**Background**

Homeowners with a room or open-plan floor to heat want a real fire without splitting wood or tending it. We need a freestanding pellet stove room heater that lights, feeds, regulates and cleans itself. It should have the look of a traditional parlour stove, with raised ornament on front, sides and top. We expect to sell 2,000 a year.

We are a stove maker with our own fabrication, machining, painting and assembly. We buy from foundries, forges, moulders, pressing shops, electronics houses and component dealers.

**Goals**

- Burn 1 to 3.5 kg of wood pellets an hour, day and night through the season, in at least four heat levels.
- Hold 30 kg of pellets at 0.65 kg per litre.
- Clear ash and clinker from the fire without help. The owner empties ash once a week, at 20 kg of pellets a day with 1% ash.
- Show the fire, and let the owner brush out the firebox through a door that opens at least 90 degrees.
- The fuel lid opens at least 90 degrees and stays open by itself.

**Constraints**

- At most 820 mm wide, 920 mm high and 860 mm deep including the vent outlet; at most 200 kg empty.
- The outlet takes 3 inch pellet vent, centred 497 ± 3 mm above the floor to meet existing wall thimbles. Combustion air comes through a 3 inch outside-air hose.
- The window is the 533 x 356 x 5 mm ceramic pane that dealers already stock.
- Supply is 115 V, 60 Hz, 5 A at most, including lighting.
- It accepts a wired wall control (three wires, 3.3 V) and also works without one.
- Fire must not travel back to the fuel, even in a power failure. Feeding stops when the fuel lid or fire door is open.
- Flue gas must not enter the room air.
- It must pass ASTM E1509.

## Design

**What the numbers ask for**

Thirty kilograms at 0.65 kg per litre is 46 litres of fuel, and it has to sit near a fire without ever joining it. The pane sets the width: 533 mm of glass needs a door frame 570 mm wide, and the firebox behind it comes out at 556 mm. A week's ash is 20 × 7 × 1% = 1.4 kg, or about 5 litres if it lies at 0.3 kg per litre. The hardest mechanical load is a pellet nipped in the feed, because the motor must be strong enough to crush it. The next is a clinker stuck in the ash cleaner.

**Keeping the fire away from the fuel**

The simplest feed is a level auger from the hopper's foot straight into the pot. It loses because pellets then lie in an unbroken line from flame to store, and with the power off nothing stops the fire creeping along it. I lift the pellets instead. A hollow spring on a shaft carries them up a 45 degree tube into a chute, and they fall some 200 mm to the pot.

The hopper is welded from 1.21 mm sheet and sealed to top and lid with silicone sponge, so no draught runs through the fuel. It lies over the firebox's sloping back, and its rear wall steps away from the flue, with a galvanised shield between. A thermocouple in the chute stops the feed, and an 85 °C cut-out on the hopper backs it up. Magnetic switches at lid, fire door and ash pan stop it too.

The spring is 43 mm across with a 32 mm pitch, in a tube of 47.6 mm bore. Within the spring's own diameter, one pitch holds about 41 cm³ beside the wire, or 27 g. Three quarters full, that is 20 g a turn, and 4 rpm gives 4.8 kg an hour. The board pulses the motor for five levels.

At a nip, the motor's 10 N m gives 10 / 0.0215 = 465 N at the rim. Along the axis, with a 13 degree helix and friction of 0.3, it gives 10 / (0.0215 × tan 30°), or about 800 N. I don't want that in thin hopper sheet. The feed tube therefore has a 3.2 mm wall and runs from the chute to a 6.35 mm flange that carries the bearing; pellets enter through a window milled in its upper half. I estimate 870 MPa in the spring, still to be tested, so it is hardened 42CrMo4, welded to its shaft before hardening.

**Getting heat out of a shallow firebox**

The firebox is welded steel plate, 3 mm at front and sides and 6.35 mm at base and back. An exhaust blower sucks on it, so its leaks go inward while that runs. The air that heats the room passes behind a heat exchanger and never meets the gas.

A flat exchanger would be easy to make. The opening in the sloping back is 500 x 256 mm, or 0.13 m². A grey iron plate with 150 tapered pins on the fire side adds 0.16 m² and more than doubles the surface. To match that flat, the 45 degree slope would run about 580 mm and need a firebox about 410 mm deep where I have about 250; the depth limit leaves only 86 mm. So I take pins. Another 144 on the air side stand between the first, so that no two roots make one heavy spot in the casting.

A cast baffle below the exchanger stands free on the deck and leans on two latches, so it can grow with heat and lift out for cleaning.

**Emptying a burning pot**

A hinged floor would drop the ash, but under a 72 mm bore it hangs about 30 mm below the ash pan's rim, and nothing scrapes off clinker. I use a sliding stainless floor. It travels 83 mm, the pot's rim scrapes it, and a 76 mm hole arrives under the bore. Four springs press it up through two rails; a clinker pushes it down instead of locking it.

A 0.5 rpm, 8 N m motor turns a 20 mm crank in a slotted lever, one cycle in 120 seconds. The weakest moment is mid-way through closing, with the crank pin 36 mm from the lever's pivot: 8 × 36/20 / 0.125 = 115 N at the lever's tip. I estimate friction at 60 N, to be tested. The pot is ductile iron, with its foot turned flat for the floor to slide on.

**A dress that swings out of the way**

Ornament in relief could be pressed in sheet, but each large panel would need its own press tool, which I judge too much for 2,000 sets a year; I have not costed it. Sand-cast grey iron needs only patterns. Side and face walls are 8 mm, with draft and with relief along the pull. The lid carries a lattice raised 2 mm. Two lattice doors hang on the face, and the whole face swings aside to free the glazed door.

Plates, hopper, jacket and shrouds are laser-cut and bent, which asks for inside radii of at least one thickness and holes clear of bends. The feed bearing is moulded nylon with steel sleeves round its bolts. Motors, blowers, igniter, sensors, glass, ropes and fasteners are bought.

**Order of assembly**

The firebox is welded and painted, then gets its legs. The cleaner's motor is screwed on from below and its linkage goes in through the front, followed by the riser with pot, floor and rails. Exchanger and jacket come next, then the finished hopper and the feed unit. Baffle, igniter, sensors and blowers follow, then the glazed door, cast sides, ash lip and pan. The face, the top with its lid, and the rear housing close it up.

**Check against the brief**

- Size: met. At most 732 mm over the feet, 865 mm high over the lid's grip, 774 mm deep with the outlet, against 820, 920 and 860.
- Mass: about 186 kg by estimate, under 200; to be weighed.
- Fuel: met by estimate. Level full it holds 55 litres, or 35.8 kg, and about 34 kg as poured. The hopper gives way to the flue, and with its rim 40 mm lower it would take only about 27.6 kg as poured. Those 40 mm add 444 × 569 × 40 mm, which is 10.1 litres or 6.6 kg; I take that much because the slope of the poured heap is a guess.
- Burn rate: missed at the top. The feed's 4.8 kg an hour covers 3.5, and there are five levels, but at top heat I expect at least 260 °C in the flue, and the feed is stopped short of 250. Holding 3.5 kg an hour waits for a larger exchanger. Feed and clean burning at both ends are to be tested, and so is a season of running day and night, above all on the gear motors' brushes.
- Self-cleaning: to be tested with real clinker.
- Lighting and regulating: the igniter, the thermocouple over the pot and the board are there to do it; not shown until the board's program has run a fire.
- Weekly ash: the pan holds about 7 litres against 5; how the ash heaps is to be tested.
- Doors and lid: met. Both need 90 degrees. The glazed door opens 133 once the face is aside; the lid opens 100, past upright, where its own weight keeps it on its stop. Friction should hold it from 55 up, which a trial must confirm.
- Air hose: missed in part. It feeds the pot, but the air that washes the glass comes from the room. A duct from the hose must bring that air too, its size still to be worked out, and the glass gasket must close all round.
- Pane: met; it is drawn at 533 x 356 x 5 mm, as stocked.
- Vent: the size is met by a 76.2 mm (3 inch) outlet, and the outlet is centred at 497 mm with the feet at nominal height. Levelling and the scatter of the cast legs must together stay within 3 mm; to be measured.
- Current: the igniter takes 300/115 = 2.6 A. The 100 W supply takes about 1.7 A at 85% efficiency and a power factor of 0.6. That makes 4.3 A; to be measured.
- Wall control: a three-pole socket takes its wires, with a dial for use without it; the board's 3.3 V signals are to be tested.
- Feed stop at lid and door: a magnetic switch at each, and a third at the ash pan; that all three close reliably on their magnets is to be tested.
- Burn-back, flue gas tightness and ASTM E1509: to be tested, the first two also in a power failure, when the gap over the glass could let gas into the room until the gasket is closed. Joints after the exhaust blower are under pressure and rely on sealant.

The weak spot I watch most is flue temperature. My rough estimates run from 260 to 380 °C, and the blower is rated for 250, so the first burn at top heat must measure it. Even the lowest is too hot: the exchanger must gain surface, still to be worked out and paid for in draught. A thermocouple in the flue pipe, before the blower, stops the feed short of 250 °C, since the pot burns on; how far short is to be tested. The stove must be off before the ash pan is pulled. If it isn't, the pan's magnetic switch stops feed and cleaner but leaves the exhaust blower running, to draw off the smoke. The auger can't reverse out of a jam. That stays open: the board needs a reversing drive, unless jam trials show that the motor always crushes its way free. The glazed door's seal has no adjustment, and its rope is cemented to flat plate; if the rope loses its squeeze in use, the latch pin must become adjustable.

**Two changes before release**

The model that follows lacks two changes: the exchanger's added surface, and the duct for the glass air with its closed gasket. Both hold up its release: too hot a flue could hurt someone and keeps the stove from its top burn rate, and the glass air misses the brief. The exhaust blower comes out only after the right and rear shrouds.

design.py (build123d, millimetres) builds the pieces and their assembly, and ends with product, the parts list, where each made piece names the folder of its shop programs. Its other words: bodies: what moves as one, the first standing still; joins: how the copies of a body hold; joints: a tree, each at 0 in the pose drawn; after: joints that move first; holds_by: the pair that keeps a setting, or hand, or load; lifts_off: kept on by its weight, or free to be pulled out; stops: copies that meet at the end of a range; loops: pins that close a linkage; followers: pushed along until they touch; springs: their two ends; cables: drawn only; order: each copy with the way it comes from, and how far; show: about six seconds of the product at work; comes_out: pulls right out; along: threaded on before the wire is fixed; in_place: wound, tied or threaded where it sits; carries: the load of its use; yearly: how many are made in a year; spec: the ratings, loads, sizes and flows of such a product. Part 1 of 4:

FILE: design.py
"""Cast-iron pellet stove room heater."""

from math import asin, atan2, cos, degrees, hypot, radians, sin, sqrt, tan

from build123d import *


# Sheet and plate gauges; a bend has one thickness of inside radius, a square one in plate PLATE_BEND
G18, G14, G11, P5, P6, PLATE_BEND = 1.21, 1.9, 3.04, 4.76, 6.35, 9
DRAFT = 1.2
PITCH = {3: 0.5, 4: 0.7, 5: 0.8, 6: 1, 7: 0.75, 8: 1.25, 12: 1.75}
CLEAR = {3: 3.4, 4: 4.5, 5: 5.5, 6: 6.6, 8: 9}
NUT, THIN_NUT, WASHER = {3: 2.4, 4: 3.2, 5: 4.7, 6: 5.2, 8: 6.8, 12: 10.8}, {6: 3, 8: 4, 12: 6}, 1.6
TAPPING, TAPPING_PILOT, TAPPING_CLEAR, FINE, FINE_PILOT = 4.2, 3.2, 4.8, 2.9, 2.2
PIN, PIN_RUN, PIN_L, PIN_IN, CAP_HEAD = 6, 6.3, 30, 17, 8.5
SHOULDER, SHOULDER_RUN, WELD_GAP = 8, 8.3, 0.4

# Cast dress; a bow is (half width, rise, height at the ends)
BODY_X, BODY_Y, SEAM_Y = 326, 217, 190.5
BASE_Z, PLINTH_Z, CORNICE_Z, EAVES_Z, TOP_Z = 203, 225, 765, 786, 853
WALL = 8
BEAD, BEAD_H = 5, 2.5
SIDE_BOW, FACE_BOW = (178, 12, -1), (304, 15, -4)
FRIEZE_BAND, SLOT_BAND, LATTICE_BAND, PANEL_BAND, FOOT_BAND = (728, 760), (666, 720), (584, 658), (284, 575), (237, 275)
SIDE_PANEL_X, FACE_PANEL_X = 157, 271
SLOT_H, SIDE_SLOTS, FACE_SLOTS = 35, (4, 65, 53), (7, 70, 57)  # count, pitch, width
LATTICE_PITCH, LATTICE_COUNT = 24, 12
TRACERY_X, TRACERY_Z, DIAMOND = 93, (352, 508), (26, 48)
FACE_Z, POST_DEPTH, POST_CHAMFER, CHAMFER_Z = 229, 23, 7.5, (281, 674)
FACE_PLAY, FACE_SHIMS = 3.5, 2  # none to four washers set the face's height between the castings
DOOR_X, DOOR_Z, SHOULDER_X, SHOULDER_Z, ARCH_Z = 266, 291, 223, 571, 653
DOOR_FRAME, DOOR_BACK, DOOR_FRONT, BAR, BAR_FRONT, DOOR_SEAM = 28, 4, 22, 11, 14, 2
KEEPER_X, KEEPER_Z, KEEPER = 30, 305, (8, 12)  # magnets behind the doors' bottom rails
FAN_X, FAN_Z, FAN_SPRING, FAN_RISE, FAN_R, FAN_DIAMOND = 138, 492, 28, 78, 50, (66, 58)
SPOKES = [((49, 564), (90, 621)), ((110, 538), (180, 578))]
KNUCKLE_X, KNUCKLE_OUT, KNUCKLE_R, KNUCKLE_H, KNUCKLE_Z = 280, 9, 9, 18, (341, 519)
TOP_X, TOP_Y, TOP_BACK, TOP_BOW, TOP_CORNER = 338, 228, 218, (20, 23), 5
TOP_STEPS = [(789, 0, 218), (800, 1, 217.8), (805, 21, 217.7), (811, 22, 217.5), (822, 38, 217.3), (822, 61, 197), (850, 69, 190),
             (TOP_Z, 72, 187)]  # height, inset, back edge
TOP_ROOM = [(789, 8, 211), (794, 9, 210.8), (798, 25, 210.7), (815, 42, 210.4), (815, 66, 191), (846, 75, 183)]
LID_X, LID_FRONT, LID_CORNER, LID_BACK, LID_Z, LID_FIELD, LID_GAP, LID_LEDGE = 213, -140, -86, 134, 845, 851, 2, 8
LID_SEAL, LID_SEAT, LAND_Z = (8, 6), 841, 836  # the lid's seal, its seat and the land for the hopper's seal
OVAL_INSET, OVAL_CORNER, OVAL_R = 10, -30, (80, 108)
GRIP_Y, GRIP, GRIP_HOLLOW = -74, (58, 31, 12), (56, 33, 16)
LIP_X, LIP_Y, LIP_BOW, LIP_Z, PLINTH_OUT = 250, -308, 16, 217, 7
LEG_CORNER, LEG_SPLAY, LEG_WALL, LEG_KICK = (322, 213), 53, 9, [(46, 0), (30, 114), (0, BASE_Z)]
LEG_EDGE = [(22, 0), (27, 75), (50, 140), (47, 153), (57, 178), (62, BASE_Z)]  # half width, height
LEG_BOLT, LEG_FLANGE, LEG_PIVOT, LEVELLER_X, FOOT_H = (-48, 17), 10, 6.5, 16, 22
PIVOT = (LEG_PIVOT - LEG_CORNER[0], LEG_PIVOT - LEG_CORNER[1])
ASH_DOOR_X, ASH_DOOR_Z, ASH_DOOR_T = 232, (84, 200), 9
PULL_AT, PULL, PULL_HOLLOW = Pos(0, 140, ASH_DOOR_T), (54, 34, 26), (45, 27, 20)

# Rear housing
REAR_X, REAR_Y, TAPER, SHROUD_Y = 233, 430, 15, 186
WING_X, WING_Z = 313, (280, 660)  # the cheeks' flanges, which carry the housing
COVER_Z, COVER_FALL, COVER_SKIRT = 798, 10, 30
KNEE_Z, SKIRT_Y, SKIRT_Z = 286, 352, 115

# Firebox
FLOOR_Z = BASE_Z + P6
BASE_X, BASE_Y = 312, 203
BOX_X, BOX_FRONT, BOX_BACK, BOX_ROOF, CHEEK_Y, CHEEK_Z = 278, -165, 85, 660, 175, 730
IN_X, IN_FRONT, OUT_BACK = BOX_X - G11, BOX_FRONT + G11, BOX_BACK + P6
MOUTH_X, MOUTH_Z, LEDGE_Z, LEDGE = 262, (308, 632), 283, (29, 16)
DECK_Z = LEDGE_Z + P6
ASH_X, ASH_Z, ASH_MOUTH_Z, PAN_X, PAN_BACK, PAN_H, PAN_LEAD = 190, 95, 190, 184, 50, 85, (12, 4)
ASH_ROPE, ASH_SQUEEZE = 10, 1.5
PAN_Z, PAN_FRONT = ASH_Z + G11, BOX_FRONT - ASH_ROPE + ASH_SQUEEZE
CATCH_Y, CATCH_Z, CATCH, CATCH_BALL, CATCH_STROKE, CATCH_GAP, CATCH_HOLE = 12, 114, (12, 26), 8, 2.5, 1.15, 6
VENT, VENT_WALL, VENT_Z, VENT_OUT = 76.2, 1.6, 497, 36  # 3 inch pellet vent and outside-air pipe
FLUE_X, FLUE_Z, FLUE_END, INLET_Z, INLET_END, FLUE_GASKET = 138, 335, 301, 147, 330, 2
SCROLL, SCROLL_L, FLUE_MOTOR_L, ELBOW_LAP, VENT_COLLAR = 140, 80, 40, 25, 116
OUTLET_X, OUTLET_Y, NECK_Z = FLUE_X + 20, FLUE_END + FLUE_GASKET + SCROLL_L / 2, VENT_Z - VENT
ROOM_FAN_X, ROOM_FAN_Y, ROOM_FAN_MOUTH = -150, 134, (90, 44)

# The slope: x across, y down it and z along the drop chute
SLOPE = Plane((0, 40, 485), x_dir=(1, 0, 0), z_dir=(0, 1, 1))
EXCHANGER_X, EXCHANGER_U, EXCHANGER_T, EXCHANGER_RIM, GASKET = 272, (-240, 60), 8, 22, 3
EXCHANGER_W, FIN_PITCH, FIN_AIR, FIN_FIRE = P6 + GASKET, 26, 28, 40
FIN_ROOT, FIN_TIP, FIN_COLUMNS, FIN_ROWS, FIN_U = 10, 7.5, 18, 9, -198
JACKET_W, JACKET_ROOF, JACKET_FLOOR, JACKET_FRONT, JACKET_BACK = 50, 728, 400, -196, 170
HOPPER_W, HOPPER_U, HOPPER_X, HOPPER_THROAT, HOPPER_FRONT, HOPPER_TAIL = 62, 180, 222, 42, -140, 749
STEP_Y, STEP_H = 282, 40  # the hopper's rear wall steps up, away from the flue
RAMP_Y, RIM_SEAL, RIM_SQUEEZE = (155, 209), (10, 12), 3
SHIELD_X, SHIELD_W, SHIELD_GAP, APRON_Z = (62, 215), (200, 365), 20, 320
FEED_W, FEED_TUBE, FEED_WALL, TUBE_WALL = 102, 53.975, 3.2, 1.6
FEED_SPIGOT, FEED_WINDOW, FEED_WINDOW_R = 3, (6, 88), 9.525  # the tube's end in its flange, and its window from that end
CHUTE, CHUTE_W, CHUTE_R, CHUTE_PROBE_W, CHUTE_ROPE, CHUTE_SQUEEZE = (63.5, 44.45), (-94, 160), 3, 148, 12, 3
AUGER_D, AUGER_WIRE, AUGER_PITCH, AUGER_TURNS = 43, 7.938, 32, 5.5
HUB_D, HUB_L, JOURNAL, JOURNAL_PLAY, JOURNAL_L, SOCKET = 27, 40, 22, 0.1, 46, (10.1, 13)
BEARING_T, BEARING_WEB, BEARING_RIB, SLEEVE, FEED_BOLT_X, HAT_X, HAT_H = 12, 3, 2.4, 10, 46, 27, 39
BRACKET_Y, BRACKET_Z = 100, 675
BAFFLE_X, BAFFLE_FOOT, BAFFLE_LEAN, BAFFLE_L, BAFFLE_T, BAFFLE_LAP, DAM = 258, 60, 32, 325, 6, 6, (215, 34)
POST, POST_L = (244, 285), 10

# Glazed door and hidden hinges
GLASS, GLASS_Z, GLASS_GASKET, SQUEEZE, WINDOW, AIR_WASH = (533, 356, 5), sum(MOUTH_Z) / 2, 3, 0.75, (496, 324), 360
FRAME_X, FRAME_H, FRAME_Y, FRAME_DEPTH, ROPE, ROPE_T = 285, 368, -190, 22, 12, 15
RETAINER_Y = FRAME_Y + G14 + GLASS[2] + 2 * (GLASS_GASKET - SQUEEZE)
HINGE, HINGE_Z, LUG_R, LUG_L, FACE_OPEN, GLAZED_OPEN = (-294, -196), (340, 590), 7, 70, 183, 133
LATCH_Y, LATCH_Z, LATCH_REACH, LATCH_OPEN, LATCH_EAR, LATCH_PAST, LATCH_PLAY = -177, GLASS_Z, 29, 60, 18, 3, 0.6
DOOR_SWITCH_Z = 248  # below the fire, where the inlet air cools the wall
LID_PIVOT, LID_OPEN, LID_BOSS, ARM_X, ARM_Y, ARM_R, ARM_EYE = (168, 836), 100, 12, 150, 108, (48, 66), 8
LID_SHOULDER, DISC, DISC_CONE = 10, (16, 8.2, 0.9), 0.1
EAR_X = ARM_X - P6 - WASHER

# Firepot and cleaner
POT_Y, POT_TOP, POT_FOOT, POT_NECK, POT_WALL, POT_FLANGE, POT_BOLT_X, POT_AIR, POT_GLOW = -65, 335, 43, 54, 7, 80, 70, 5, 21
SLIDE_Z, SLIDE_X, SLIDE_PIN, STROKE = 225.1, (-50, 135), -62, 83
POT_Z = SLIDE_Z + G11
RAIL_D, RAIL_X, RAIL_Y, RAIL_R, RAIL_TOP, HANGER_Z = 7.938, 152, 48, 16, 283, 246
SPRING_D, SPRING_WIRE, SPRING_L, SPRING_FREE, CLIP_HOLE = 13, 1.2, 24, 30, 2.5
RAIL_Z, CLIP_Z = SLIDE_Z - RAIL_D / 2, HANGER_Z + G11 + SPRING_L + 2.6
LEVER_AT, LEVER_L, LEVER_LEAN, CRANK_OFF, CRANK_R = Vector(-236, 52), 125, 18, 56, 20
CRANK_Z, LEVER_Z, LINK_Z, SPACER_D = 211.3, 218.1, 221.6, 14
MOTOR_GASKET, GASKET_X, GASKET_SIZE, MOTOR_BUSH, BUSH_L, BUSH_PLAY = 1.5, -9, (72, 48, 3), 14, 9.5, 0.04
GEARBOX, MOTOR_SHAFT, MOTOR_FLAT = (70, 48, 33), (10, 16), 3.5
LEVER_SHUT = LEVER_LEAN + degrees(asin(CRANK_R / CRANK_OFF))
CRANK_AT = LEVER_AT + Vector(0, -CRANK_OFF).rotate(Axis.Z, LEVER_LEAN)
CRANK_PIN = CRANK_AT + Vector(CRANK_R, 0).rotate(Axis.Z, LEVER_SHUT)
LEVER_TIP = LEVER_AT + Vector(0, -LEVER_L).rotate(Axis.Z, LEVER_SHUT)
LINK = Vector(SLIDE_PIN, POT_Y) - LEVER_TIP
IGNITER_Z, PROBE_X, PROBE_Z = 252, -25, 346
NIPPLE_L = 50  # the stem keeps the vacuum hose off the hot wall

BOARD, BOARD_HOLES, STANDOFF, MOTOR_TAGS, PARK_TAGS = (150, 100, 1.6), [(x, y) for x in (-70, 0, 70) for y in (-45, 45)], 10, (-10, 10), (-3, 3)
STANDOFF_D, HEADER_H, INLET_PINS, INLET_EAR = 4.2, 9, [(-7, 3), (0, 7), (7, 3)], 20
REED_L, DOOR_REACH, LID_REACH, CLIP_AXIS, CLIP_SCREW, CLIP_T = 32, 8, 19, 5.3, 11.5, 1.8
FUEL_Z, FUEL_SENSOR, FUEL_REACH, DIAL_TURN, DIAL_TAB = 500, (12, 45), 18, 300, 7.8
MAINS, INTAKE, POWER, SIGNAL, SENSOR = 7.62, 5.08, 3.96, 2.5, 2  # pitches of five plug families that don't fit each other
HEADERS = {"room fan": (-60, -30, POWER), "cleaner": (-40, -30, POWER), "feed": (-20, -30, POWER), "flue fan": (0, -30, POWER), "supply": (24, -30, INTAKE),
           "igniter": (54, -30, MAINS), "snap disc": (-62, 34, SIGNAL), "door": (-52, 34, SIGNAL), "lid": (-42, 34, SIGNAL), "vacuum": (-32, 34, SIGNAL),
           "park": (-22, 34, SIGNAL), "fuel": (-11, 34, SENSOR), "pan": (6, 34, SIGNAL), "probes": (22, 34, SENSOR), "control": (40, 34, SIGNAL), "dial": (53, 34, SIGNAL)}

UP, DOWN = (Align.CENTER, Align.CENTER, Align.MIN), (Align.CENTER, Align.CENTER, Align.MAX)
X, Y, Z, BOTH = Vector(1, 0, 0), Vector(0, 1, 0), Vector(0, 0, 1), (-1, 1)


def spot(point, axis):
    """Where a screw's head bears, with the head toward axis."""
    return Plane(Vector(point), z_dir=axis).location


def on_slope(u, w):
    """y and z of a point on the slope."""
    return tuple(SLOPE.from_local_coords((0, u, w)))[1:]


def shroud_x(y, out=0):
    """Half width of the tapered rear housing."""
    return REAR_X + (REAR_Y - y) * tan(radians(TAPER)) + out / cos(radians(TAPER))


def cover_z(y):
    """Underside of the hopper cover."""
    return COVER_Z - (y - TOP_BACK) * tan(radians(COVER_FALL))


def to_z(w, z):
    """Where the slope's level w reaches a height."""
    return sum(on_slope(0, w)) - z, z


def to_y(w, y):
    """Where the slope's level w reaches a depth."""
    return y, sum(on_slope(0, w)) - y


def rim(drop, front, back):
    """The line of the hopper's rim in y and z, by its drop under the top's land."""
    shift = drop * tan(atan2(LAND_Z - TOP_STEPS[0][0], RAMP_Y[1] - RAMP_Y[0]) / 2)
    high, low = LAND_Z - drop, TOP_STEPS[0][0] - drop
    return [(front, high), (RAMP_Y[0] - shift, high), (RAMP_Y[1] - shift, low), (back, low)]


# The hopper's section
THROAT, HOPPER_BACK, RIM_DROP = on_slope(HOPPER_U, HOPPER_W), REAR_Y - G18, RIM_SEAL[1] - RIM_SQUEEZE
STEP_Z, WAIST_Z = (THROAT[1] + y - THROAT[0] for y in (STEP_Y, HOPPER_BACK))
FUNNEL = (HOPPER_X - HOPPER_THROAT) / (WAIST_Z - THROAT[1])
UPPER_U = HOPPER_U - STEP_H / sqrt(2)
ROOF = [*rim(RIM_DROP, HOPPER_FRONT, TOP_BACK + 10)[2:], (HOPPER_BACK, HOPPER_TAIL)]


def funnel(hand, y, z):
    """A point on the hopper's side wall."""
    return hand * min(HOPPER_X, HOPPER_THROAT + FUNNEL * (z - THROAT[1])), y, z


# Places of pieces
SIDES = [Rot(Z=turn) * Plane.YZ.offset(BODY_X).location for turn in (0, 180)]
FACE = Plane.XZ.offset(BODY_Y).location
LEGS = [Pos(i * LEG_CORNER[0], j * LEG_CORNER[1]) * Rot(Z=degrees(atan2(j, i))) for j in BOTH for i in BOTH]
ASH_DOOR = Plane.XZ.offset(-PAN_FRONT).location
BAFFLE = Pos(0, BAFFLE_FOOT, DECK_Z + G11 + BAFFLE_T * sin(radians(BAFFLE_LEAN))) * Rot(X=90 + BAFFLE_LEAN)
POSTS = [BAFFLE * Pos(i * POST[0], POST[1], BAFFLE_T + G11 - POST_L) for i in BOTH]
COLLAR_W = [JACKET_W, EXCHANGER_W + EXCHANGER_T + CHUTE_ROPE - CHUTE_SQUEEZE]
FEED = SLOPE.location * Pos(0, HOPPER_U, FEED_W) * Rot(X=-90)
FEED_MOTOR = FEED * Pos(Z=P6 + BEARING_T + HAT_H) * Rot(X=180) * Rot(Z=90)
CLEANER_MOTOR = Pos(CRANK_AT + Z * (BASE_Z - MOTOR_GASKET)) * Rot(Z=-90)
CRANK = Pos(CRANK_AT + Z * CRANK_Z) * Rot(Z=LEVER_SHUT)
LATCH = Plane((FRAME_X + LATCH_PLAY, LATCH_Y, LATCH_Z), x_dir=Y, z_dir=X).location
LATCH_STOP = LATCH * Pos(0, LATCH_EAR, -LATCH_PLAY)
LATCH_PIN = spot((BOX_X, LATCH_Y + LATCH_REACH, LATCH_Z), X)
FLUE_FAN = Plane((FLUE_X, FLUE_END + FLUE_GASKET, FLUE_Z), x_dir=-X, z_dir=Y).location
ROOM_FAN = Pos(ROOM_FAN_X, ROOM_FAN_Y, JACKET_FLOOR - G18)
PANEL = Plane.XZ.offset(G18 - REAR_Y).location
BOARD_AT, SUPPLY_AT = PANEL * Pos(-120, 505, STANDOFF - G18), PANEL * Pos(-130, 365)
INLET_AT, SOCKET_AT, EARTH_AT = (PANEL * Pos(x, z, -G18) * Rot(Y=180) for x, z in ((5, 340), (-15, 420), (45, 305)))
DIAL_AT, OUTLET = PANEL * Pos(-190, 595) * Rot(Y=180), Plane((OUTLET_X, REAR_Y, VENT_Z), x_dir=Z, z_dir=Y).location
BODY_EARTH_AT = Pos(10, 170, FLOOR_Z)
WIRE_CLIPS = [PANEL * Pos(-140, 590) * Rot(Z=90), Plane((BOX_X, 135, DOOR_SWITCH_Z), x_dir=Z, z_dir=X).location]
SNAP_DISC_AT, VACUUM_AT = Plane((25, STEP_Y, STEP_Z + STEP_H / 2), x_dir=X, z_dir=Y).location, Pos(75, 160, FLOOR_Z)
CHUTE_PROBE_AT = SLOPE.location * spot((0, HOPPER_U, CHUTE_PROBE_W), Y)
FLUE_PROBE_AT = spot((FLUE_X + VENT / 2, 230, FLUE_Z), X)
FUEL_AT = spot(funnel(-1, THROAT[0], FUEL_Z), (-1, 0, -FUNNEL)) * Pos(Z=G18)
IGNITER_AT, PROBE_AT, BARB_AT = (spot((x, OUT_BACK, z), Y) for x, z in ((0, IGNITER_Z), (PROBE_X, PROBE_Z), (45, 325)))
DOOR_SWITCH_AT, LID_SWITCH_AT = spot((FRAME_X + 9, IN_FRONT, DOOR_SWITCH_Z), Y), spot((-HOPPER_X - G18, 20, 819), -X)
PAN_SWITCH_AT, PAN_MAGNET_AT = (spot((212, y, 150), Y) for y in (BOX_FRONT + 16.5, PAN_FRONT))  # beside the ash box, outside its rope
DOOR_MAGNET_AT, LID_MAGNET_AT = spot((FRAME_X, LATCH_Y, DOOR_SWITCH_Z), X), spot((21 - LID_X, 20, LID_Z - LID_BOSS), -Z)
FACE_MAGNET_AT = spot((240, BOX_FRONT, 250), -Y)
KEEPERS = [Pos(i * KEEPER_X, KEEPER_Z, sum(FACE_BOW[1:]) - FACE_BOW[1] * ((KEEPER_X + KEEPER[0] / 2) / FACE_BOW[0]) ** 2 + DOOR_BACK) for i in BOTH]
CATCHES = [spot((i * (PAN_X + CATCH_GAP), CATCH_Y, CATCH_Z), -i * X) for i in BOTH]
RAIL_ENDS = [Pos(i * RAIL_X, POT_Y + j * RAIL_Y) * Rot(Z=90 + 90 * i) for i in BOTH for j in BOTH]

# Places of screws
MOTOR_HOLES = [(x, y) for x in (-35, 13) for y in (-15, 15)]
LEG_BOLTS = [leg * spot((LEG_BOLT[0], j * LEG_BOLT[1], BASE_Z - LEG_FLANGE), -Z) for leg in LEGS for j in BOTH]
LIP_BOLTS = [Pos(i * 200, -186, BASE_Z + 16) for i in BOTH]
SIDE_BOSSES = [(j * 145, 694) for j in BOTH]
SIDE_BOLTS = [spot((i * IN_X, y, z), -i * X) for i in BOTH for y, z in SIDE_BOSSES]
SIDE_LUG, FOOT_LUG = (299, 105), 12
TOP_BOLTS, FOOT_BOLTS = ([spot((i * SIDE_LUG[0], j * SIDE_LUG[1], z), -Z) for i in BOTH for j in BOTH] for z in (EAVES_Z - WALL, BASE_Z))
DECK_BOLTS = [Pos(i * 252, y, DECK_Z + G11) for i in BOTH for y in (-110, -25)]
POT_BOLTS = [Pos(i * POT_BOLT_X, POT_Y, DECK_Z + G11 + POT_WALL) for i in BOTH]
EXCHANGER_HOLES = [(x, u) for x in (-261, -87, 87, 261) for u in (-229, 49)] + [(i * 261, -90) for i in BOTH]
EXCHANGER_BOLTS = [SLOPE.location * Pos(x, u, EXCHANGER_W + EXCHANGER_T) for x, u in EXCHANGER_HOLES]
SHIELD_SCREWS = [SLOPE.location * spot((x, UPPER_U + SHIELD_GAP + G18, w), Y) for x, w in ((85, 225), (85, 345), (190, 345))]
JACKET_SCREWS = [spot((i * BOX_X, *on_slope(u, JACKET_W + 12)), i * X) for i in BOTH for u in (-250, -80, 85)]
JACKET_BOLTS = [spot((x, OUT_BACK + G18, JACKET_FLOOR - 13), Y) for x in (-250, 240)]
HOPPER_BOLTS = [spot((i * BOX_X, BRACKET_Y + 18, BRACKET_Z + k * 28), i * X) for i in BOTH for k in BOTH]
FEED_BOLTS = [FEED * Pos(i * FEED_BOLT_X, 0, P6 + BEARING_T + G14) for i in BOTH]

FEED_MOTOR_SCREWS = [FEED_MOTOR * Pos(x, y, G14 + 0.8) for x, y in MOTOR_HOLES]
CLEANER_SCREWS = [CLEANER_MOTOR * spot((x, y, -GEARBOX[2]), -Z) for x, y in MOTOR_HOLES]
FLUE_HOLES = [(i * 40, j * 40) for i in BOTH for j in BOTH]
FLUE_BOLTS = [FLUE_FAN * spot((x, y, -FLUE_GASKET - P5), -Z) for x, y in FLUE_HOLES]
ELBOW_SCREWS = [Pos(OUTLET_X, OUTLET_Y) * Rot(Z=a) * spot((VENT / 2 + 1.5, 0, NECK_Z - 10), X) for a in (60, 180, 300)]
COLLAR_SCREWS = [OUTLET * Rot(Z=a) * Pos(VENT_COLLAR / 2 - 8, 0, G14) for a in (0, 120, 240)]
ROOM_FAN_SCREWS = [ROOM_FAN * spot((i * 82, -4, -2), -Z) for i in BOTH]
IGNITER_SCREWS = [IGNITER_AT * Pos(i * 20, 0, 2) for i in BOTH]
SNAP_DISC_SCREWS = [SNAP_DISC_AT * Pos(i * 12, 0, 0.7) for i in BOTH]

VACUUM_SCREWS = [VACUUM_AT * Pos(i * 38, 0, 2) for i in BOTH]
GLASS_SCREWS = [spot((i * 170, FRAME_Y + FRAME_DEPTH - 4, GLASS_Z + k * FRAME_H / 2), k * Z) for i in BOTH for k in BOTH]
PAN_SCREWS = [spot((i * 150, PAN_FRONT + G18, 145), Y) for i in BOTH]
ARM_SCREWS = [spot((x, ARM_Y, LID_Z - LID_BOSS - P6), -Z) for x in (-120, 120)]
RETAINER_SCREWS = [spot((x, LID_PIVOT[0], LID_PIVOT[1] - 22), -Z) for x in (-118, 118)]
LID_BOLTS = [spot((i * ARM_X, *LID_PIVOT), i * X) for i in BOTH]
REAR_SCREWS = [spot((x, REAR_Y, 678), Y) for x in (-180, -60, 60, 180)]
WING_SCREWS = [spot((i * (WING_X - 6.5), SHROUD_Y + G18, z), Y) for i in BOTH for z in (WING_Z[0] + 20, WING_Z[1] - 20)]
SHROUD_SCREWS = [spot((i * shroud_x(y), y, z), (i, tan(radians(TAPER)), 0))
                 for i in BOTH for y, z in ((419, 671), (419, 493), (419, 316), (346, 130))]
COVER_SCREWS = [spot((x, y, cover_z(y)), (0, tan(radians(COVER_FALL)), 1)) * Pos(Z=G18)
                for x, y in [*((k * 108, 415) for k in range(-2, 3)), (-243, 323), (243, 323)]]
STANDOFFS = [BOARD_AT * Pos(x, y, -STANDOFF) for x, y in BOARD_HOLES]
INLET_SCREWS = [INLET_AT * Pos(i * INLET_EAR, 0, 3) for i in BOTH]
CLIP_SCREWS = [clip * spot((CLIP_SCREW, 0, -t), -Z) for clip, t in zip(WIRE_CLIPS, (G18, G11))]
SUPPLY_HOLES = [(i * 52.5, j * 38.5) for i in BOTH for j in BOTH]
SUPPLY_SCREWS = [SUPPLY_AT * spot((x, y, -G18), -Z) for x, y in SUPPLY_HOLES]


# Features
def holes(places, d, depth=12):
    with Locations(*places):
        Hole(d / 2, depth)


def blind_threads(places, d, depth):
    holes(places, d, depth)
    holes(places, d - PITCH[d], depth + 3 * PITCH[d])


def block(x, y, z, mode=Mode.ADD):
    """A box between limits."""
    with Locations((sum(x) / 2, sum(y) / 2, sum(z) / 2)):
        Box(abs(x[1] - x[0]), abs(y[1] - y[0]), abs(z[1] - z[0]), mode=mode)


def pane(half, span, inset=0, radius=0, mode=Mode.ADD):
    """A centred rectangle between two heights."""
    width, height = 2 * (half - inset), span[1] - span[0] - 2 * inset
    with Locations((0, sum(span) / 2)):
        RectangleRounded(width, height, radius, mode=mode) if radius else Rectangle(width, height, mode=mode)


def diamond(width, height, mode=Mode.ADD):
    Polygon((width / 2, 0), (0, height / 2), (-width / 2, 0), (0, -height / 2), align=None, mode=mode)


def bowed(bow, lift):
    """All that lies behind a panel's bowed face, lifted off it."""
    half, rise, ends = bow
    radius = (half**2 + rise**2) / (2 * rise)
    return Solid.make_cylinder(radius + lift, 1000, Plane((0, -100, ends + rise - radius), x_dir=-Z, z_dir=Y))


def tapered(face, height, draft):
    """A face on z = 0, drawn up or down with draft."""
    prism = Solid.extrude(face, Z * abs(height))
    prism = prism.draft([wall for wall in prism.faces() if abs(wall.normal_at().Z) < 0.5], Plane.XY, draft) if draft else prism
    return prism if height > 0 else prism.mirror(Plane.XY)


def relief(sketch, bow, low, high, draft=0):
    """A sketch raised between two lifts of a bowed face."""
    prisms = [Pos(Z=-14) * tapered(face, 50, draft) for face in sketch.sketch.faces()]
    return Part([s for p in prisms for s in ((p & bowed(bow, high)) - bowed(bow, low)).solids()])


def cap(a, b, height):
    """An oval dome on z = 0."""
    radius = (b * b + height * height) / (2 * height)
    with BuildPart() as dome:
        with BuildSketch(Plane.XY.offset(height - radius)):
            Ellipse(a * radius / b, radius)
            split(bisect_by=Plane.XZ)
        revolve(axis=Axis((0, 0, height - radius), X))
        split(bisect_by=Plane.XY)
    return dome.part


def folded(t, base, *flanges, radius=0):
    """Sheet metal from the corners of its walls. It lies on the side from which the base runs anticlockwise;
    a flange begins with the two ends of its bend, on an edge of an earlier wall."""
    def polygon(*corners):
        return Face(Wire.make_polygon(corners))

    def span(wall, start, along):
        offsets = [Vector(v) - start for v in wall.vertices()]
        reach = [o.dot(along) for o in offsets if o.cross(along).length < 1e-4]
        return min(reach), max(reach)
    first = [Vector(p) for p in base]
    normals = [sum((p.cross(q) for p, q in zip(first, first[1:] + first[:1])), Vector()).normalized()]
    outlines = [polygon(*corners) for corners in (base, *flanges)]
    walls, bends, radius = outlines[:], [], radius or t
    for n, corners in enumerate(flanges, 1):
        a, b, c = (Vector(p) for p in corners[:3])
        along = (b - a).normalized()
        k = min(range(n), key=lambda i: outlines[i].distance_to((a + b) / 2))
        out = along.cross(normals[k])
        out = -out if outlines[k].is_inside((a + b) / 2 + out * 0.1) else out
        on = (c - b - along * (c - b).dot(along)).normalized()
        angle, hinge, inward = out.get_angle(on), out.cross(on).normalized(), on.dot(normals[k]) > 0
        setback = (radius + t * inward) * tan(radians(angle / 2))
        p, q = a - along * 20 * t, b + along * 20 * t
        walls[k] = (walls[k] - polygon(p + out, q + out, q - out * setback, p - out * setback)).face()
        walls[n] = (walls[n] - polygon(p - on, q - on, q + on * setback, p + on * setback)).face()
        normals.append(normals[k].rotate(Axis((0, 0, 0), hinge), angle))
        bends.append((k, n, a - out * setback, a + on * setback, along, angle, hinge, inward))
    solids = [Solid.extrude(wall, normal * t) for wall, normal in zip(walls, normals)]
    for k, n, start, end, along, angle, hinge, inward in bends:
        lows, highs = zip(span(walls[k], start, along), span(walls[n], end, along))
        p, q, thick = start + along * max(lows), start + along * min(highs), normals[k] * t
        solids.append(Solid.revolve(polygon(p, q, q + thick, p + thick), angle, Axis(p + normals[k] * (radius + t if inward else -radius), hinge)))
    return solids[0].fuse(*solids[1:]).clean()


def strip(half, profile):
    """The walls of a strip of one width that is folded to a profile in y and z."""
    return [[(-half, *p), (half, *p), (half, *q), (-half, *q)] for p, q in zip(profile, profile[1:])]


# Cast dress
def top_body(steps):
    outlines = []
    for z, inset, back in steps:
        x, y, side, front = TOP_X - inset, TOP_Y - inset, TOP_BOW[0] - inset / 12, TOP_BOW[1] - inset / 6
        rear = x + side * (1 - (back / y) ** 2)
        with BuildSketch(Plane.XY.offset(z)) as plan:
            with BuildLine():
                ThreePointArc((-x, -y), (0, -y - front), (x, -y))
                ThreePointArc((x, -y), (x + side, 0), (rear, back))
                Line((rear, back), (-rear, back))
                ThreePointArc((-rear, back), (-x - side, 0), (-x, -y))
            make_face()
            fillet(plan.vertices().group_by(Axis.Y)[0], TOP_CORNER)
        outlines.append(plan.sketch.wire())
    step = next(k + 1 for k in range(len(steps)) if steps[k][0] == steps[k + 1][0])
    return Solid.make_loft(outlines[:step], ruled=True) + Solid.make_loft(outlines[step:], ruled=True)


def lid_outline(out=0):
    with BuildSketch() as outline:
        with BuildLine():
            x, corner = LID_X + out, LID_CORNER - 0.62 * out
            ThreePointArc((-x, corner), (0, LID_FRONT - out), (x, corner))
            Polyline((x, corner), (x, LID_BACK + out), (-x, LID_BACK + out), (-x, corner))
        make_face()
        fillet(outline.vertices(), 3)
    return outline.sketch


def make_top(drilled=True):
    body, root = top_body(TOP_STEPS), TOP_ROOM[-1][0] + 1
    with BuildSketch(Plane.XY.offset(root)) as curb:
        pane(HOPPER_X + G18 / 2, (HOPPER_FRONT, REAR_Y), -6)
        pane(HOPPER_X + G18 / 2, (HOPPER_FRONT, REAR_Y), 6, mode=Mode.SUBTRACT)
    with BuildSketch(Plane.YZ) as ramp:
        Polygon(*rim(0, HOPPER_FRONT - 8, TOP_BACK - 3), (TOP_BACK - 3, 818), (194, 818), (187, root), (HOPPER_FRONT - 8, root), align=None)
    with BuildPart() as land:  # the hopper seals against this rib and the rear rim
        extrude(curb.sketch, amount=-60, taper=1)
        extrude(ramp.sketch, amount=TOP_X, both=True, mode=Mode.INTERSECT)
    with BuildPart() as top:
        add(body)
        add(top_body(TOP_ROOM), mode=Mode.SUBTRACT)
        add(land.part)
        with BuildSketch(Plane.XY.offset(LAND_Z)):
            add(lid_outline(LID_LEDGE))
        extrude(amount=root - LAND_Z)
        with BuildSketch(Plane.XY.offset(LID_SEAT)):
            add(lid_outline(LID_GAP))
        extrude(amount=15, taper=-DRAFT, mode=Mode.SUBTRACT)
        with BuildSketch(Plane.XY.offset(LAND_Z - 2)):
            add(lid_outline(-LID_LEDGE))
        extrude(amount=10, taper=-DRAFT, mode=Mode.SUBTRACT)
        with Locations(*[b * Pos(Z=-WALL) for b in TOP_BOLTS]):  # bosses
            Cone(10, 9, 32, align=DOWN)
        with Locations(*[b * Pos(Z=-P6) for b in RETAINER_SCREWS]):
            Cone(9, 8, 27, align=DOWN)
        add(body & Pos(*PIVOT, EAVES_Z + FACE_PLAY) * Solid.make_cone(7.5, 8.5, 30))
        if drilled:
            blind_threads(TOP_BOLTS, 6, WALL + 15)
            blind_threads(RETAINER_SCREWS, 6, P6 + 12)
            holes([(*PIVOT, EAVES_Z)], PIN_RUN, 15)
    return top.part


def grip_hollow():
    with BuildPart() as hollow:
        add(Pos(0, GRIP_Y + 5, TOP_Z) * Rot(X=180) * cap(*GRIP_HOLLOW))
        block((-LID_X, LID_X), (LID_FRONT, GRIP_Y), (TOP_Z - 3, TOP_Z), Mode.SUBTRACT)
    return hollow.part


def oval(out=0):
    x, back = LID_X - OVAL_INSET + out, LID_BACK - OVAL_INSET + out
    with BuildSketch() as outline:
        with BuildLine():
            ThreePointArc((-x, OVAL_CORNER), (0, LID_FRONT + OVAL_INSET - out), (x, OVAL_CORNER))
            Polyline((x, OVAL_CORNER), (x, back), (-x, back), (-x, OVAL_CORNER))
        make_face()
        fillet(outline.vertices().group_by(Axis.Y)[0], OVAL_R[0] + out)
        fillet(outline.vertices().group_by(Axis.Y)[-1], OVAL_R[1] + out)
    return outline.sketch


def make_lid(drilled=True):
    with BuildSketch() as lattice:
        add(lid_outline(-4))
        add(oval(5), mode=Mode.SUBTRACT)
        for lean in (-35, 35):
            with Locations(Rot(Z=lean)):
                with GridLocations(0, 15, 1, 31):
                    Rectangle(560, 5, mode=Mode.SUBTRACT)
    with BuildPart() as lid:
        with BuildSketch(Plane.XY.offset(LID_FIELD)):
            add(lid_outline())
        extrude(amount=LID_Z - LID_FIELD, taper=22)
        with BuildSketch(Plane.XY.offset(LID_FIELD)):
            add(lid_outline())
            add([pocket for pocket in lattice.faces() if pocket.area > 25], mode=Mode.SUBTRACT)
        extrude(amount=TOP_Z - LID_FIELD)
        with BuildSketch(Plane.XY.offset(TOP_Z)):  # groove round the oval
            add(oval(2.5))
            add(oval(), mode=Mode.SUBTRACT)
        extrude(amount=-1.2, mode=Mode.SUBTRACT)
        add(split(Pos(0, GRIP_Y, TOP_Z) * cap(*GRIP), Plane.XZ.offset(-GRIP_Y), mode=Mode.PRIVATE))
        add(Pos(0, GRIP_Y + 5, LID_Z) * Rot(X=180) * cap(*GRIP_HOLLOW[:2], 14))
        add(grip_hollow(), mode=Mode.SUBTRACT)
        with Locations(*[s * Pos(Z=-P6) for s in ARM_SCREWS], LID_MAGNET_AT):  # bosses
            Cone(9, 8, LID_BOSS + 1, align=DOWN)
        if drilled:
            blind_threads(ARM_SCREWS, 6, P6 + 11.5)
            blind_threads([LID_MAGNET_AT], 3, 6)
    return lid.part


def slots(count, pitch, width):
    with BuildSketch() as row:
        with Locations((0, sum(SLOT_BAND) / 2 - 2)):
            with GridLocations(pitch, 0, count, 1):
                RectangleRounded(width, SLOT_H, 3)
    return row


def make_side(drilled=True):
    half = SIDE_BOW[0]
    with BuildSketch() as wall:
        pane(half + 2, (BASE_Z, EAVES_Z))
    with BuildSketch() as beads:
        for band in (FRIEZE_BAND, SLOT_BAND, LATTICE_BAND, PANEL_BAND, FOOT_BAND):
            pane(SIDE_PANEL_X, band, 0, 2)
            pane(SIDE_PANEL_X, band, BEAD, mode=Mode.SUBTRACT)
    with BuildSketch() as fields:
        pane(SIDE_PANEL_X, PANEL_BAND, 3 * BEAD)
        pane(SIDE_PANEL_X, LATTICE_BAND, 2.4 * BEAD)
        pane(SIDE_PANEL_X, FOOT_BAND, 1.6 * BEAD)
    with BuildSketch() as tracery:
        for i, z in zip(BOTH, TRACERY_Z):
            pane(SIDE_PANEL_X - 2 * BEAD, (z - 2, z + 2))
            with Locations((i * TRACERY_X, sum(PANEL_BAND) / 2)):
                Rectangle(4, PANEL_BAND[1] - PANEL_BAND[0] - 4 * BEAD)
        with Locations(*[(i * TRACERY_X, z) for i in BOTH for z in TRACERY_Z]):
            diamond(DIAMOND[0] + 4, DIAMOND[1] + 7)
            diamond(DIAMOND[0] - 8, DIAMOND[1] - 14, Mode.SUBTRACT)
        with Locations((0, sum(LATTICE_BAND) / 2)):
            with GridLocations(LATTICE_PITCH, 0, LATTICE_COUNT, 1):
                for lean in (-24, 24):
                    Rectangle(4, 60, rotation=lean)
                diamond(14, 18)
    with BuildSketch() as mouldings:
        pane(SEAM_Y, (BASE_Z, PLINTH_Z))
        pane(SEAM_Y, (CORNICE_Z, EAVES_Z))
    with BuildSketch() as noses:
        pane(SEAM_Y, (BASE_Z, BASE_Z + 12))
        pane(SEAM_Y, (EAVES_Z - 11, EAVES_Z))
    with BuildPart() as side:
        add(relief(wall, SIDE_BOW, -WALL, 0, DRAFT))
        add(relief(fields, SIDE_BOW, -BEAD_H, 1), mode=Mode.SUBTRACT)
        add(relief(tracery, SIDE_BOW, -4, -0.5))
        add(relief(beads, SIDE_BOW, -1, BEAD_H))
        add(relief(mouldings, SIDE_BOW, -WALL, 5, DRAFT))
        add(relief(noses, SIDE_BOW, -1, 9, DRAFT))
        add(relief(slots(*SIDE_SLOTS), SIDE_BOW, -12, 4, -2), mode=Mode.SUBTRACT)
        for i in BOTH:
            block((i * half, i * SEAM_Y), (BASE_Z, EAVES_Z), (-10, 1))
        for y in (-SIDE_LUG[1], SIDE_LUG[1]):  # lugs for the top and the base
            for span in ((EAVES_Z - WALL, EAVES_Z), (FLOOR_Z, FLOOR_Z + FOOT_LUG)):
                block((y - 13, y + 13), span, (SIDE_LUG[0] - BODY_X - 11, 1))
        with Locations(*[(y, z, BOX_X - BODY_X) for y, z in SIDE_BOSSES]):  # bosses
            Cone(9, 11, BODY_X - BOX_X - 1.5, align=UP)
        if drilled:
            blind_threads([SIDES[0].inverse() * b for b in SIDE_BOLTS[2:]], 8, G11 + 20)
            holes([SIDES[0].inverse() * b for b in FOOT_BOLTS[2:]], 8, P6 + FOOT_LUG)
            holes([SIDES[0].inverse() * b for b in TOP_BOLTS[2:]], CLEAR[6], 10)
    return side.part


def arch(inset=0, mode=Mode.ADD):
    """The outline of the pair of doors, drawn in by inset."""
    x, shoulder, corner = DOOR_X - inset, SHOULDER_Z - inset, SHOULDER_X - 0.36 * inset
    with BuildSketch() as outline:
        with BuildLine():
            ThreePointArc((-corner, shoulder), (0, ARCH_Z - inset), (corner, shoulder))
            Polyline((corner, shoulder), (x, shoulder), (x, DOOR_Z + inset), (-x, DOOR_Z + inset), (-x, shoulder), (-corner, shoulder))
        make_face()
    add(outline.sketch, mode=mode)


def spandrels(inset, mode=Mode.ADD):
    with BuildSketch() as pair:
        pane(FACE_PANEL_X, LATTICE_BAND, inset)
        arch(-13 - inset, Mode.SUBTRACT)
        pane(100 + 3 * inset, LATTICE_BAND, -1, mode=Mode.SUBTRACT)
    add(pair.sketch, mode=mode)


def face_knuckle():  # its sides run straight back to the wall
    with BuildPart() as lug:
        with BuildSketch(Plane.XY.offset(-4)):
            pane(KNUCKLE_R + 0.5, (-KNUCKLE_H - 0.2, 0.2))
        extrude(amount=KNUCKLE_OUT + KNUCKLE_R + 4, taper=DRAFT)
        fillet(lug.edges().filter_by(Axis.Y).group_by(Axis.Z)[-1], KNUCKLE_R - 0.5)
    return lug.part


def door_knuckle(hand):  # its ends are coned for draft
    with BuildPart() as lug:
        with BuildSketch(Plane.XY.offset(KNUCKLE_OUT)):
            Polygon((0, 0), (3.5, 0), (KNUCKLE_R, 1), (KNUCKLE_R, KNUCKLE_H - 1), (3.5, KNUCKLE_H), (0, KNUCKLE_H), align=None)
        revolve(axis=Axis((0, 0, KNUCKLE_OUT), Y))
        with BuildSketch(Plane.XY.offset(DOOR_BACK)):
            with Locations((-hand * 10, KNUCKLE_H / 2)):
                Rectangle(20, KNUCKLE_H - 3)
        extrude(amount=13, taper=2)
    return lug.part

def make_front_face(drilled=True):
    half = FACE_BOW[0]
    with BuildSketch() as wall:
        pane(half + 2, (FACE_Z, EAVES_Z))
    with BuildSketch() as opening:
        arch(DOOR_FRAME - 6)
    with BuildSketch() as beads:
        for band in (FRIEZE_BAND, SLOT_BAND, FOOT_BAND):
            pane(FACE_PANEL_X, band, 0, 2)
            pane(FACE_PANEL_X, band, BEAD, mode=Mode.SUBTRACT)
        spandrels(0)
        spandrels(BEAD, Mode.SUBTRACT)
        arch(6)
    with BuildSketch() as fields:
        spandrels(2.4 * BEAD)
        pane(FACE_PANEL_X, FOOT_BAND, 1.6 * BEAD)
    with BuildSketch() as cornice:
        pane(half + 2, (CORNICE_Z, EAVES_Z))
    with BuildPart() as front:
        add(relief(wall, FACE_BOW, -WALL, 0, DRAFT))
        add(relief(beads, FACE_BOW, -1, BEAD_H))
        add(relief(fields, FACE_BOW, -BEAD_H, 1), mode=Mode.SUBTRACT)
        add(relief(cornice, FACE_BOW, -1, 7, DRAFT))
        add([relief(cut, FACE_BOW, -12, 4, -2) for cut in (opening, slots(*FACE_SLOTS))], mode=Mode.SUBTRACT)
        for i in BOTH:
            with BuildSketch(Plane.XZ.offset(-FACE_Z)):  # corner post
                Polygon(*[(i * x, z) for x, z in ((half, -13), (half + 0.5, 0), (BODY_X - 2, 0), (BODY_X, -2), (BODY_X, 3 - POST_DEPTH),
                                                  (BODY_X - 3, -POST_DEPTH), (half + 7, -POST_DEPTH))][::-i], align=None)
            extrude(amount=EAVES_Z - FACE_Z, dir=Y)
            with BuildSketch(Plane((i * (BODY_X - POST_CHAMFER / 2), sum(CHAMFER_Z) / 2, -POST_CHAMFER / 2), x_dir=Y, z_dir=(i, 0, 1))):
                SlotOverall(CHAMFER_Z[1] - CHAMFER_Z[0], 1.5 * POST_CHAMFER)
            extrude(amount=6, taper=-55, mode=Mode.SUBTRACT)
        add([Pos(i * KNUCKLE_X, z) * face_knuckle() for i in BOTH for z in KNUCKLE_Z])
        with Locations(FACE.inverse() * FACE_MAGNET_AT * Pos(Z=8)):  # striker for the magnet
            Cone(10, 12, BODY_Y + BOX_FRONT - 14, align=UP)
        if drilled:
            holes([FACE.inverse() * Pos(*PIVOT, z) for z in (FACE_Z, EAVES_Z)], PIN, PIN_IN)
            holes([spot((i * KNUCKLE_X, z - KNUCKLE_H / 2, KNUCKLE_OUT), Y) for i in BOTH for z in KNUCKLE_Z], PIN_RUN, KNUCKLE_H)
            holes(KEEPERS, KEEPER[0], 20)
    return front.part


def door_bevel():
    """The hollow in which the bars lie; the frame's face slopes down to it, mitred at the corners."""
    def outline(inset, z=60):
        with BuildSketch(Plane.XY.offset(z)) as plan:
            arch(inset)
        return plan.sketch.wire()
    edges = ((DOOR_FRAME - 3, BAR_FRONT + 2.5), (2.5, DOOR_FRONT + 0.5))  # inset, lift
    slope = [outline(inset).project_to_shape(bowed(FACE_BOW, lift), -Z)[0] for inset, lift in edges]
    return Solid.make_loft([outline(DOOR_FRAME - 1, -14), *slope, outline(2)], ruled=True)

def outer_door(hand, drilled):
    """One lattice door; the right one carries the middle bar and the diamond."""
    with BuildSketch() as own:
        with Locations((-BAR / 2, 0)):
            Rectangle(2 * DOOR_X, 2 * TOP_Z, align=(Align.MIN, Align.CENTER))
        with Locations((0, FAN_Z)):
            diamond(*FAN_DIAMOND)
        if hand < 0:
            offset(amount=DOOR_SEAM, kind=Kind.INTERSECTION)
    share = Mode.INTERSECT if hand > 0 else Mode.SUBTRACT
    with BuildSketch() as frame:
        arch()
        add(own.sketch, mode=share)
    with BuildSketch() as fan:
        with BuildLine():
            ThreePointArc((-FAN_X, FAN_Z + FAN_SPRING), (0, FAN_Z + FAN_RISE), (FAN_X, FAN_Z + FAN_SPRING))
            Polyline((FAN_X, FAN_Z + FAN_SPRING), (FAN_X, 0), (-FAN_X, 0), (-FAN_X, FAN_Z + FAN_SPRING))
        make_face()
        fillet(fan.vertices().group_by(Axis.Y)[-1], FAN_R)
    with BuildSketch() as bars:
        offset(fan.sketch, BAR / 2, mode=Mode.ADD)
        offset(fan.sketch, -BAR / 2, mode=Mode.SUBTRACT)
        pane(DOOR_X, (FAN_Z - BAR / 2, FAN_Z + BAR / 2))
        pane(BAR / 2, (DOOR_Z, ARCH_Z))
        for (x0, z0), (x1, z1) in SPOKES:
            with Locations((hand * (x0 + x1) / 2, (z0 + z1) / 2)):
                Rectangle(hypot(x1 - x0, z1 - z0) + 2, BAR - 1, rotation=degrees(atan2(z1 - z0, hand * (x1 - x0))))
        with Locations((0, FAN_Z)):
            diamond(*FAN_DIAMOND)
            diamond(FAN_DIAMOND[0] / 2, FAN_DIAMOND[1] / 2, Mode.SUBTRACT)
    with BuildSketch() as lights:
        arch(DOOR_FRAME + 0.5)
        add(bars.sketch, mode=Mode.SUBTRACT)
        add(own.sketch, mode=share)
    with BuildPart() as door:
        add(relief(frame, FACE_BOW, DOOR_BACK, DOOR_FRONT, DRAFT))
        add(door_bevel() - bowed(FACE_BOW, BAR_FRONT), mode=Mode.SUBTRACT)
        add(relief(lights, FACE_BOW, 0, BAR_FRONT + 1, -DRAFT), mode=Mode.SUBTRACT)
        add([Pos(hand * KNUCKLE_X, z) * door_knuckle(hand) for z in KNUCKLE_Z])
        if drilled:
            holes([spot((hand * KNUCKLE_X, z + KNUCKLE_H / 2, KNUCKLE_OUT), Y) for z in KNUCKLE_Z], PIN, KNUCKLE_H)
    return door.part


def make_left_door(drilled=True):
    return outer_door(-1, drilled)


def make_right_door(drilled=True):
    return outer_door(1, drilled)


def plinth_outline(inset):
    x, y = BODY_X + PLINTH_OUT - inset, -BODY_Y - PLINTH_OUT + inset
    with BuildSketch() as outline:
        with BuildLine():
            ThreePointArc((-x, y), (0, y - FACE_BOW[1]), (x, y))
            Polyline((x, y), (x, -SEAM_Y - 1.5 - inset), (-x, -SEAM_Y - 1.5 - inset), (-x, y))
        make_face()
    return outline.sketch


def shelf_outline(inset, back):
    x, y = LIP_X - inset, LIP_Y + inset
    with BuildSketch() as outline:
        with BuildLine():
            ThreePointArc((-x, y + LIP_BOW), (0, y), (x, y + LIP_BOW))
            Polyline((x, y + LIP_BOW), (x + 6, back), (-x - 6, back), (-x, y + LIP_BOW))
        make_face()
        fillet(outline.vertices().group_by(Axis.Y)[0], 20 - inset)
    return outline.sketch


def make_ash_lip(drilled=True):
    with BuildSketch() as plan:
        with BuildLine():
            x, y = BODY_X + PLINTH_OUT, -BODY_Y - PLINTH_OUT
            ThreePointArc((-LIP_X, LIP_Y + LIP_BOW), (0, LIP_Y), (LIP_X, LIP_Y + LIP_BOW))
            for i in BOTH:
                Polyline((i * LIP_X, LIP_Y + LIP_BOW), (i * (LIP_X + 5), y - 7), (i * x, y), (i * x, -SEAM_Y - 1.5), (0, -SEAM_Y - 1.5))
        make_face()
        fillet([v for v in plan.vertices() if v.Y < y - 1], 22)
    with BuildSketch() as tray:
        add(shelf_outline(13, -BODY_Y))
        add(plinth_outline(-5), mode=Mode.SUBTRACT)
    with BuildPart() as lip:
        add(Pos(Z=FLOOR_Z) * tapered(plan.face(), LIP_Z - FLOOR_Z, 20))
        add(Pos(Z=FLOOR_Z) * tapered(plan.face(), -P6, 5))
        with BuildSketch(Plane.XY.offset(FLOOR_Z)):  # rebate for the base
            Rectangle(2 * BASE_X + 2, 2 * BASE_Y + 2)
        extrude(amount=-P6, taper=-2, mode=Mode.SUBTRACT)
        add(Pos(Z=LIP_Z) * tapered(plinth_outline(3).face(), PLINTH_Z - LIP_Z, 2))
        add(Pos(0, 16, LIP_Z) * tapered(plinth_outline(9).face(), PLINTH_Z - LIP_Z, -2), mode=Mode.SUBTRACT)
        with BuildSketch(Plane.XY.offset(FLOOR_Z)):  # lugs
            with Locations(*[(b.position.X, b.position.Y - 5) for b in LIP_BOLTS]):
                RectangleRounded(34, 36, 8)
        extrude(amount=LIP_BOLTS[0].position.Z - FLOOR_Z, taper=3)
        add(Pos(Z=FLOOR_Z + 1) * tapered(tray.face(), LIP_Z - FLOOR_Z - 1, -25), mode=Mode.SUBTRACT)
        with BuildSketch(Plane.XY.offset(FLOOR_Z)):  # room for the legs' bosses and nuts
            nuts = [b.position for b in LEG_BOLTS if b.position.Y < -SEAM_Y]
            with Locations(*[(i * PIVOT[0], PIVOT[1] + 10) for i in BOTH], *[(nut.X, nut.Y + 10) for nut in nuts]):
                SlotCenterToCenter(20, 20, rotation=90)
        extrude(amount=30, taper=-2, both=True, mode=Mode.SUBTRACT)
        if drilled:
            holes(LIP_BOLTS, CLEAR[6])
    return lip.part


def before_leg(shift, splays=(-LEG_SPLAY, LEG_SPLAY)):
    """All that lies before the two swept faces of a leg, moved outward by shift."""
    with BuildSketch(Plane.XZ) as profile:
        with BuildLine():
            arc = ThreePointArc(*[(x + shift, z) for x, z in LEG_KICK])
            Polyline(arc @ 1, (shift - 15, BASE_Z + 35), (300, BASE_Z + 35), (300, -40), ((arc @ 0).X, -40), arc @ 0)
        make_face()
    ways = [Vector(-130, 0).rotate(Axis.Z, splay) for splay in splays]
    return [Pos(-way) * Solid.extrude(profile.sketch.face(), 2 * way) for way in ways]


def make_leg(drilled=True):
    with BuildSketch(Plane.YZ.offset(-66)) as outline:
        with BuildLine():
            ThreePointArc(*LEG_EDGE[:3])
            Line(*LEG_EDGE[2:4])
            ThreePointArc(*LEG_EDGE[3:])
            Polyline(LEG_EDGE[-1], (0, BASE_Z))
            Polyline(LEG_EDGE[0], (0, 0))
            mirror(about=Plane.YZ)
        make_face()
    with BuildPart() as hollow:
        block((-100, 100), (-100, 100), (FOOT_H, BASE_Z - LEG_FLANGE))
        for air in before_leg(-LEG_WALL):
            add(air, mode=Mode.SUBTRACT)
    kick = LEG_KICK[0][0]
    with BuildPart() as leg:
        extrude(outline.sketch, amount=130, dir=X)
        for air in before_leg(-2.5, [90]) + before_leg(0):
            add(air, mode=Mode.SUBTRACT)
        add(hollow.part, mode=Mode.SUBTRACT)
        block((-70, 5), (-40, 40), (0, FOOT_H), Mode.SUBTRACT)
        for j in BOTH:
            block((0, 22), (j * 12, j * 40), (0, FOOT_H), Mode.SUBTRACT)
        with BuildSketch(Plane.XY.offset(7)):  # rim of the foot
            Polygon((kick + 1, -4), (kick + 1, 4), (kick - 16, 26), (kick - 24, 25), (kick - 24, -25), (kick - 16, -26), align=None)
        extrude(amount=7)
        with Locations((-LEG_PIVOT * sqrt(2), 0, BASE_Z)):
            Cylinder(7.5, FACE_Z - FACE_SHIMS * WASHER - BASE_Z, align=UP)
        if drilled:
            holes([(LEG_BOLT[0], j * LEG_BOLT[1], BASE_Z) for j in BOTH], CLEAR[8])
            holes([(-LEG_PIVOT * sqrt(2), 0, FACE_Z)], PIN_RUN, 18)
            holes([(LEVELLER_X, 0, 0)], 8, FOOT_H)  # thread for the levelling screw
    return leg.part


def make_ash_door(drilled=True):
    with BuildPart() as door:
        with BuildSketch():
            pane(ASH_DOOR_X, ASH_DOOR_Z, 0, 8)
        extrude(amount=ASH_DOOR_T + 3, taper=8)
        with BuildSketch(Plane.XY.offset(ASH_DOOR_T)):
            pane(ASH_DOOR_X, ASH_DOOR_Z, 20, 4)
        extrude(amount=3, taper=-30, mode=Mode.SUBTRACT)
        add(PULL_AT * split(cap(*PULL), Plane.XZ, Keep.BOTTOM, mode=Mode.PRIVATE))  # cup pull
        add(PULL_AT * cap(*PULL_HOLLOW), mode=Mode.SUBTRACT)
        if drilled:
            holes([ASH_DOOR.inverse() * s for s in PAN_SCREWS], 5)
            blind_threads([ASH_DOOR.inverse() * PAN_MAGNET_AT], 3, 6)
    return door.part


# Firebox
def make_base():
    with BuildPart() as base:
        with BuildSketch(Plane.XY.offset(BASE_Z)) as outline:
            Rectangle(2 * BASE_X, 2 * BASE_Y)
            chamfer(outline.vertices(), 15)
            pane(ASH_X - G11, (IN_FRONT + 12, BOX_BACK - 5), 4, 8, Mode.SUBTRACT)
        extrude(amount=P6)
        holes([CRANK], MOTOR_BUSH)  # seat for the cleaner motor's bearing boss
        holes(LEG_BOLTS, CLEAR[8], 20)
        holes(FOOT_BOLTS, CLEAR[8])
        holes([*LIP_BOLTS, Pos(LEVER_AT + Z * FLOOR_Z)], 6, 20)
        holes([*VACUUM_SCREWS, BODY_EARTH_AT, *CLEANER_SCREWS], 4, 50)
    return base.part


def cheek(hand):
    """A side wall of the firebox, which also carries jacket, hopper, cast side and side shroud."""
    x, y, (low, high) = hand * BOX_X, SHROUD_Y - G11, WING_Z
    outline = [(IN_FRONT, FLOOR_Z), (CHEEK_Y, FLOOR_Z), (CHEEK_Y, low), (y, low), (y, high), (CHEEK_Y, high), (CHEEK_Y, CHEEK_Z), (IN_FRONT, CHEEK_Z)]
    with BuildPart() as wall:
        add(folded(G11, [(x, *p) for p in outline][::-hand], [(x, y, low), (x, y, high), (hand * WING_X, y, high), (hand * WING_X, y, low)]))
        fillet(wall.edges().filter_by(Axis.X).group_by(Axis.Z)[-1], 10)
        holes(SIDE_BOLTS, CLEAR[8])
        holes(HOPPER_BOLTS, CLEAR[6])
        holes(JACKET_SCREWS, TAPPING_CLEAR)
        holes(WING_SCREWS, 4, 5)
        if hand > 0:
            holes([LATCH_PIN], PIN_RUN)
            holes(CLIP_SCREWS[1:], CLEAR[5])
    return wall.part


def make_left_cheek():
    return cheek(-1)


def make_right_cheek():
    return cheek(1)
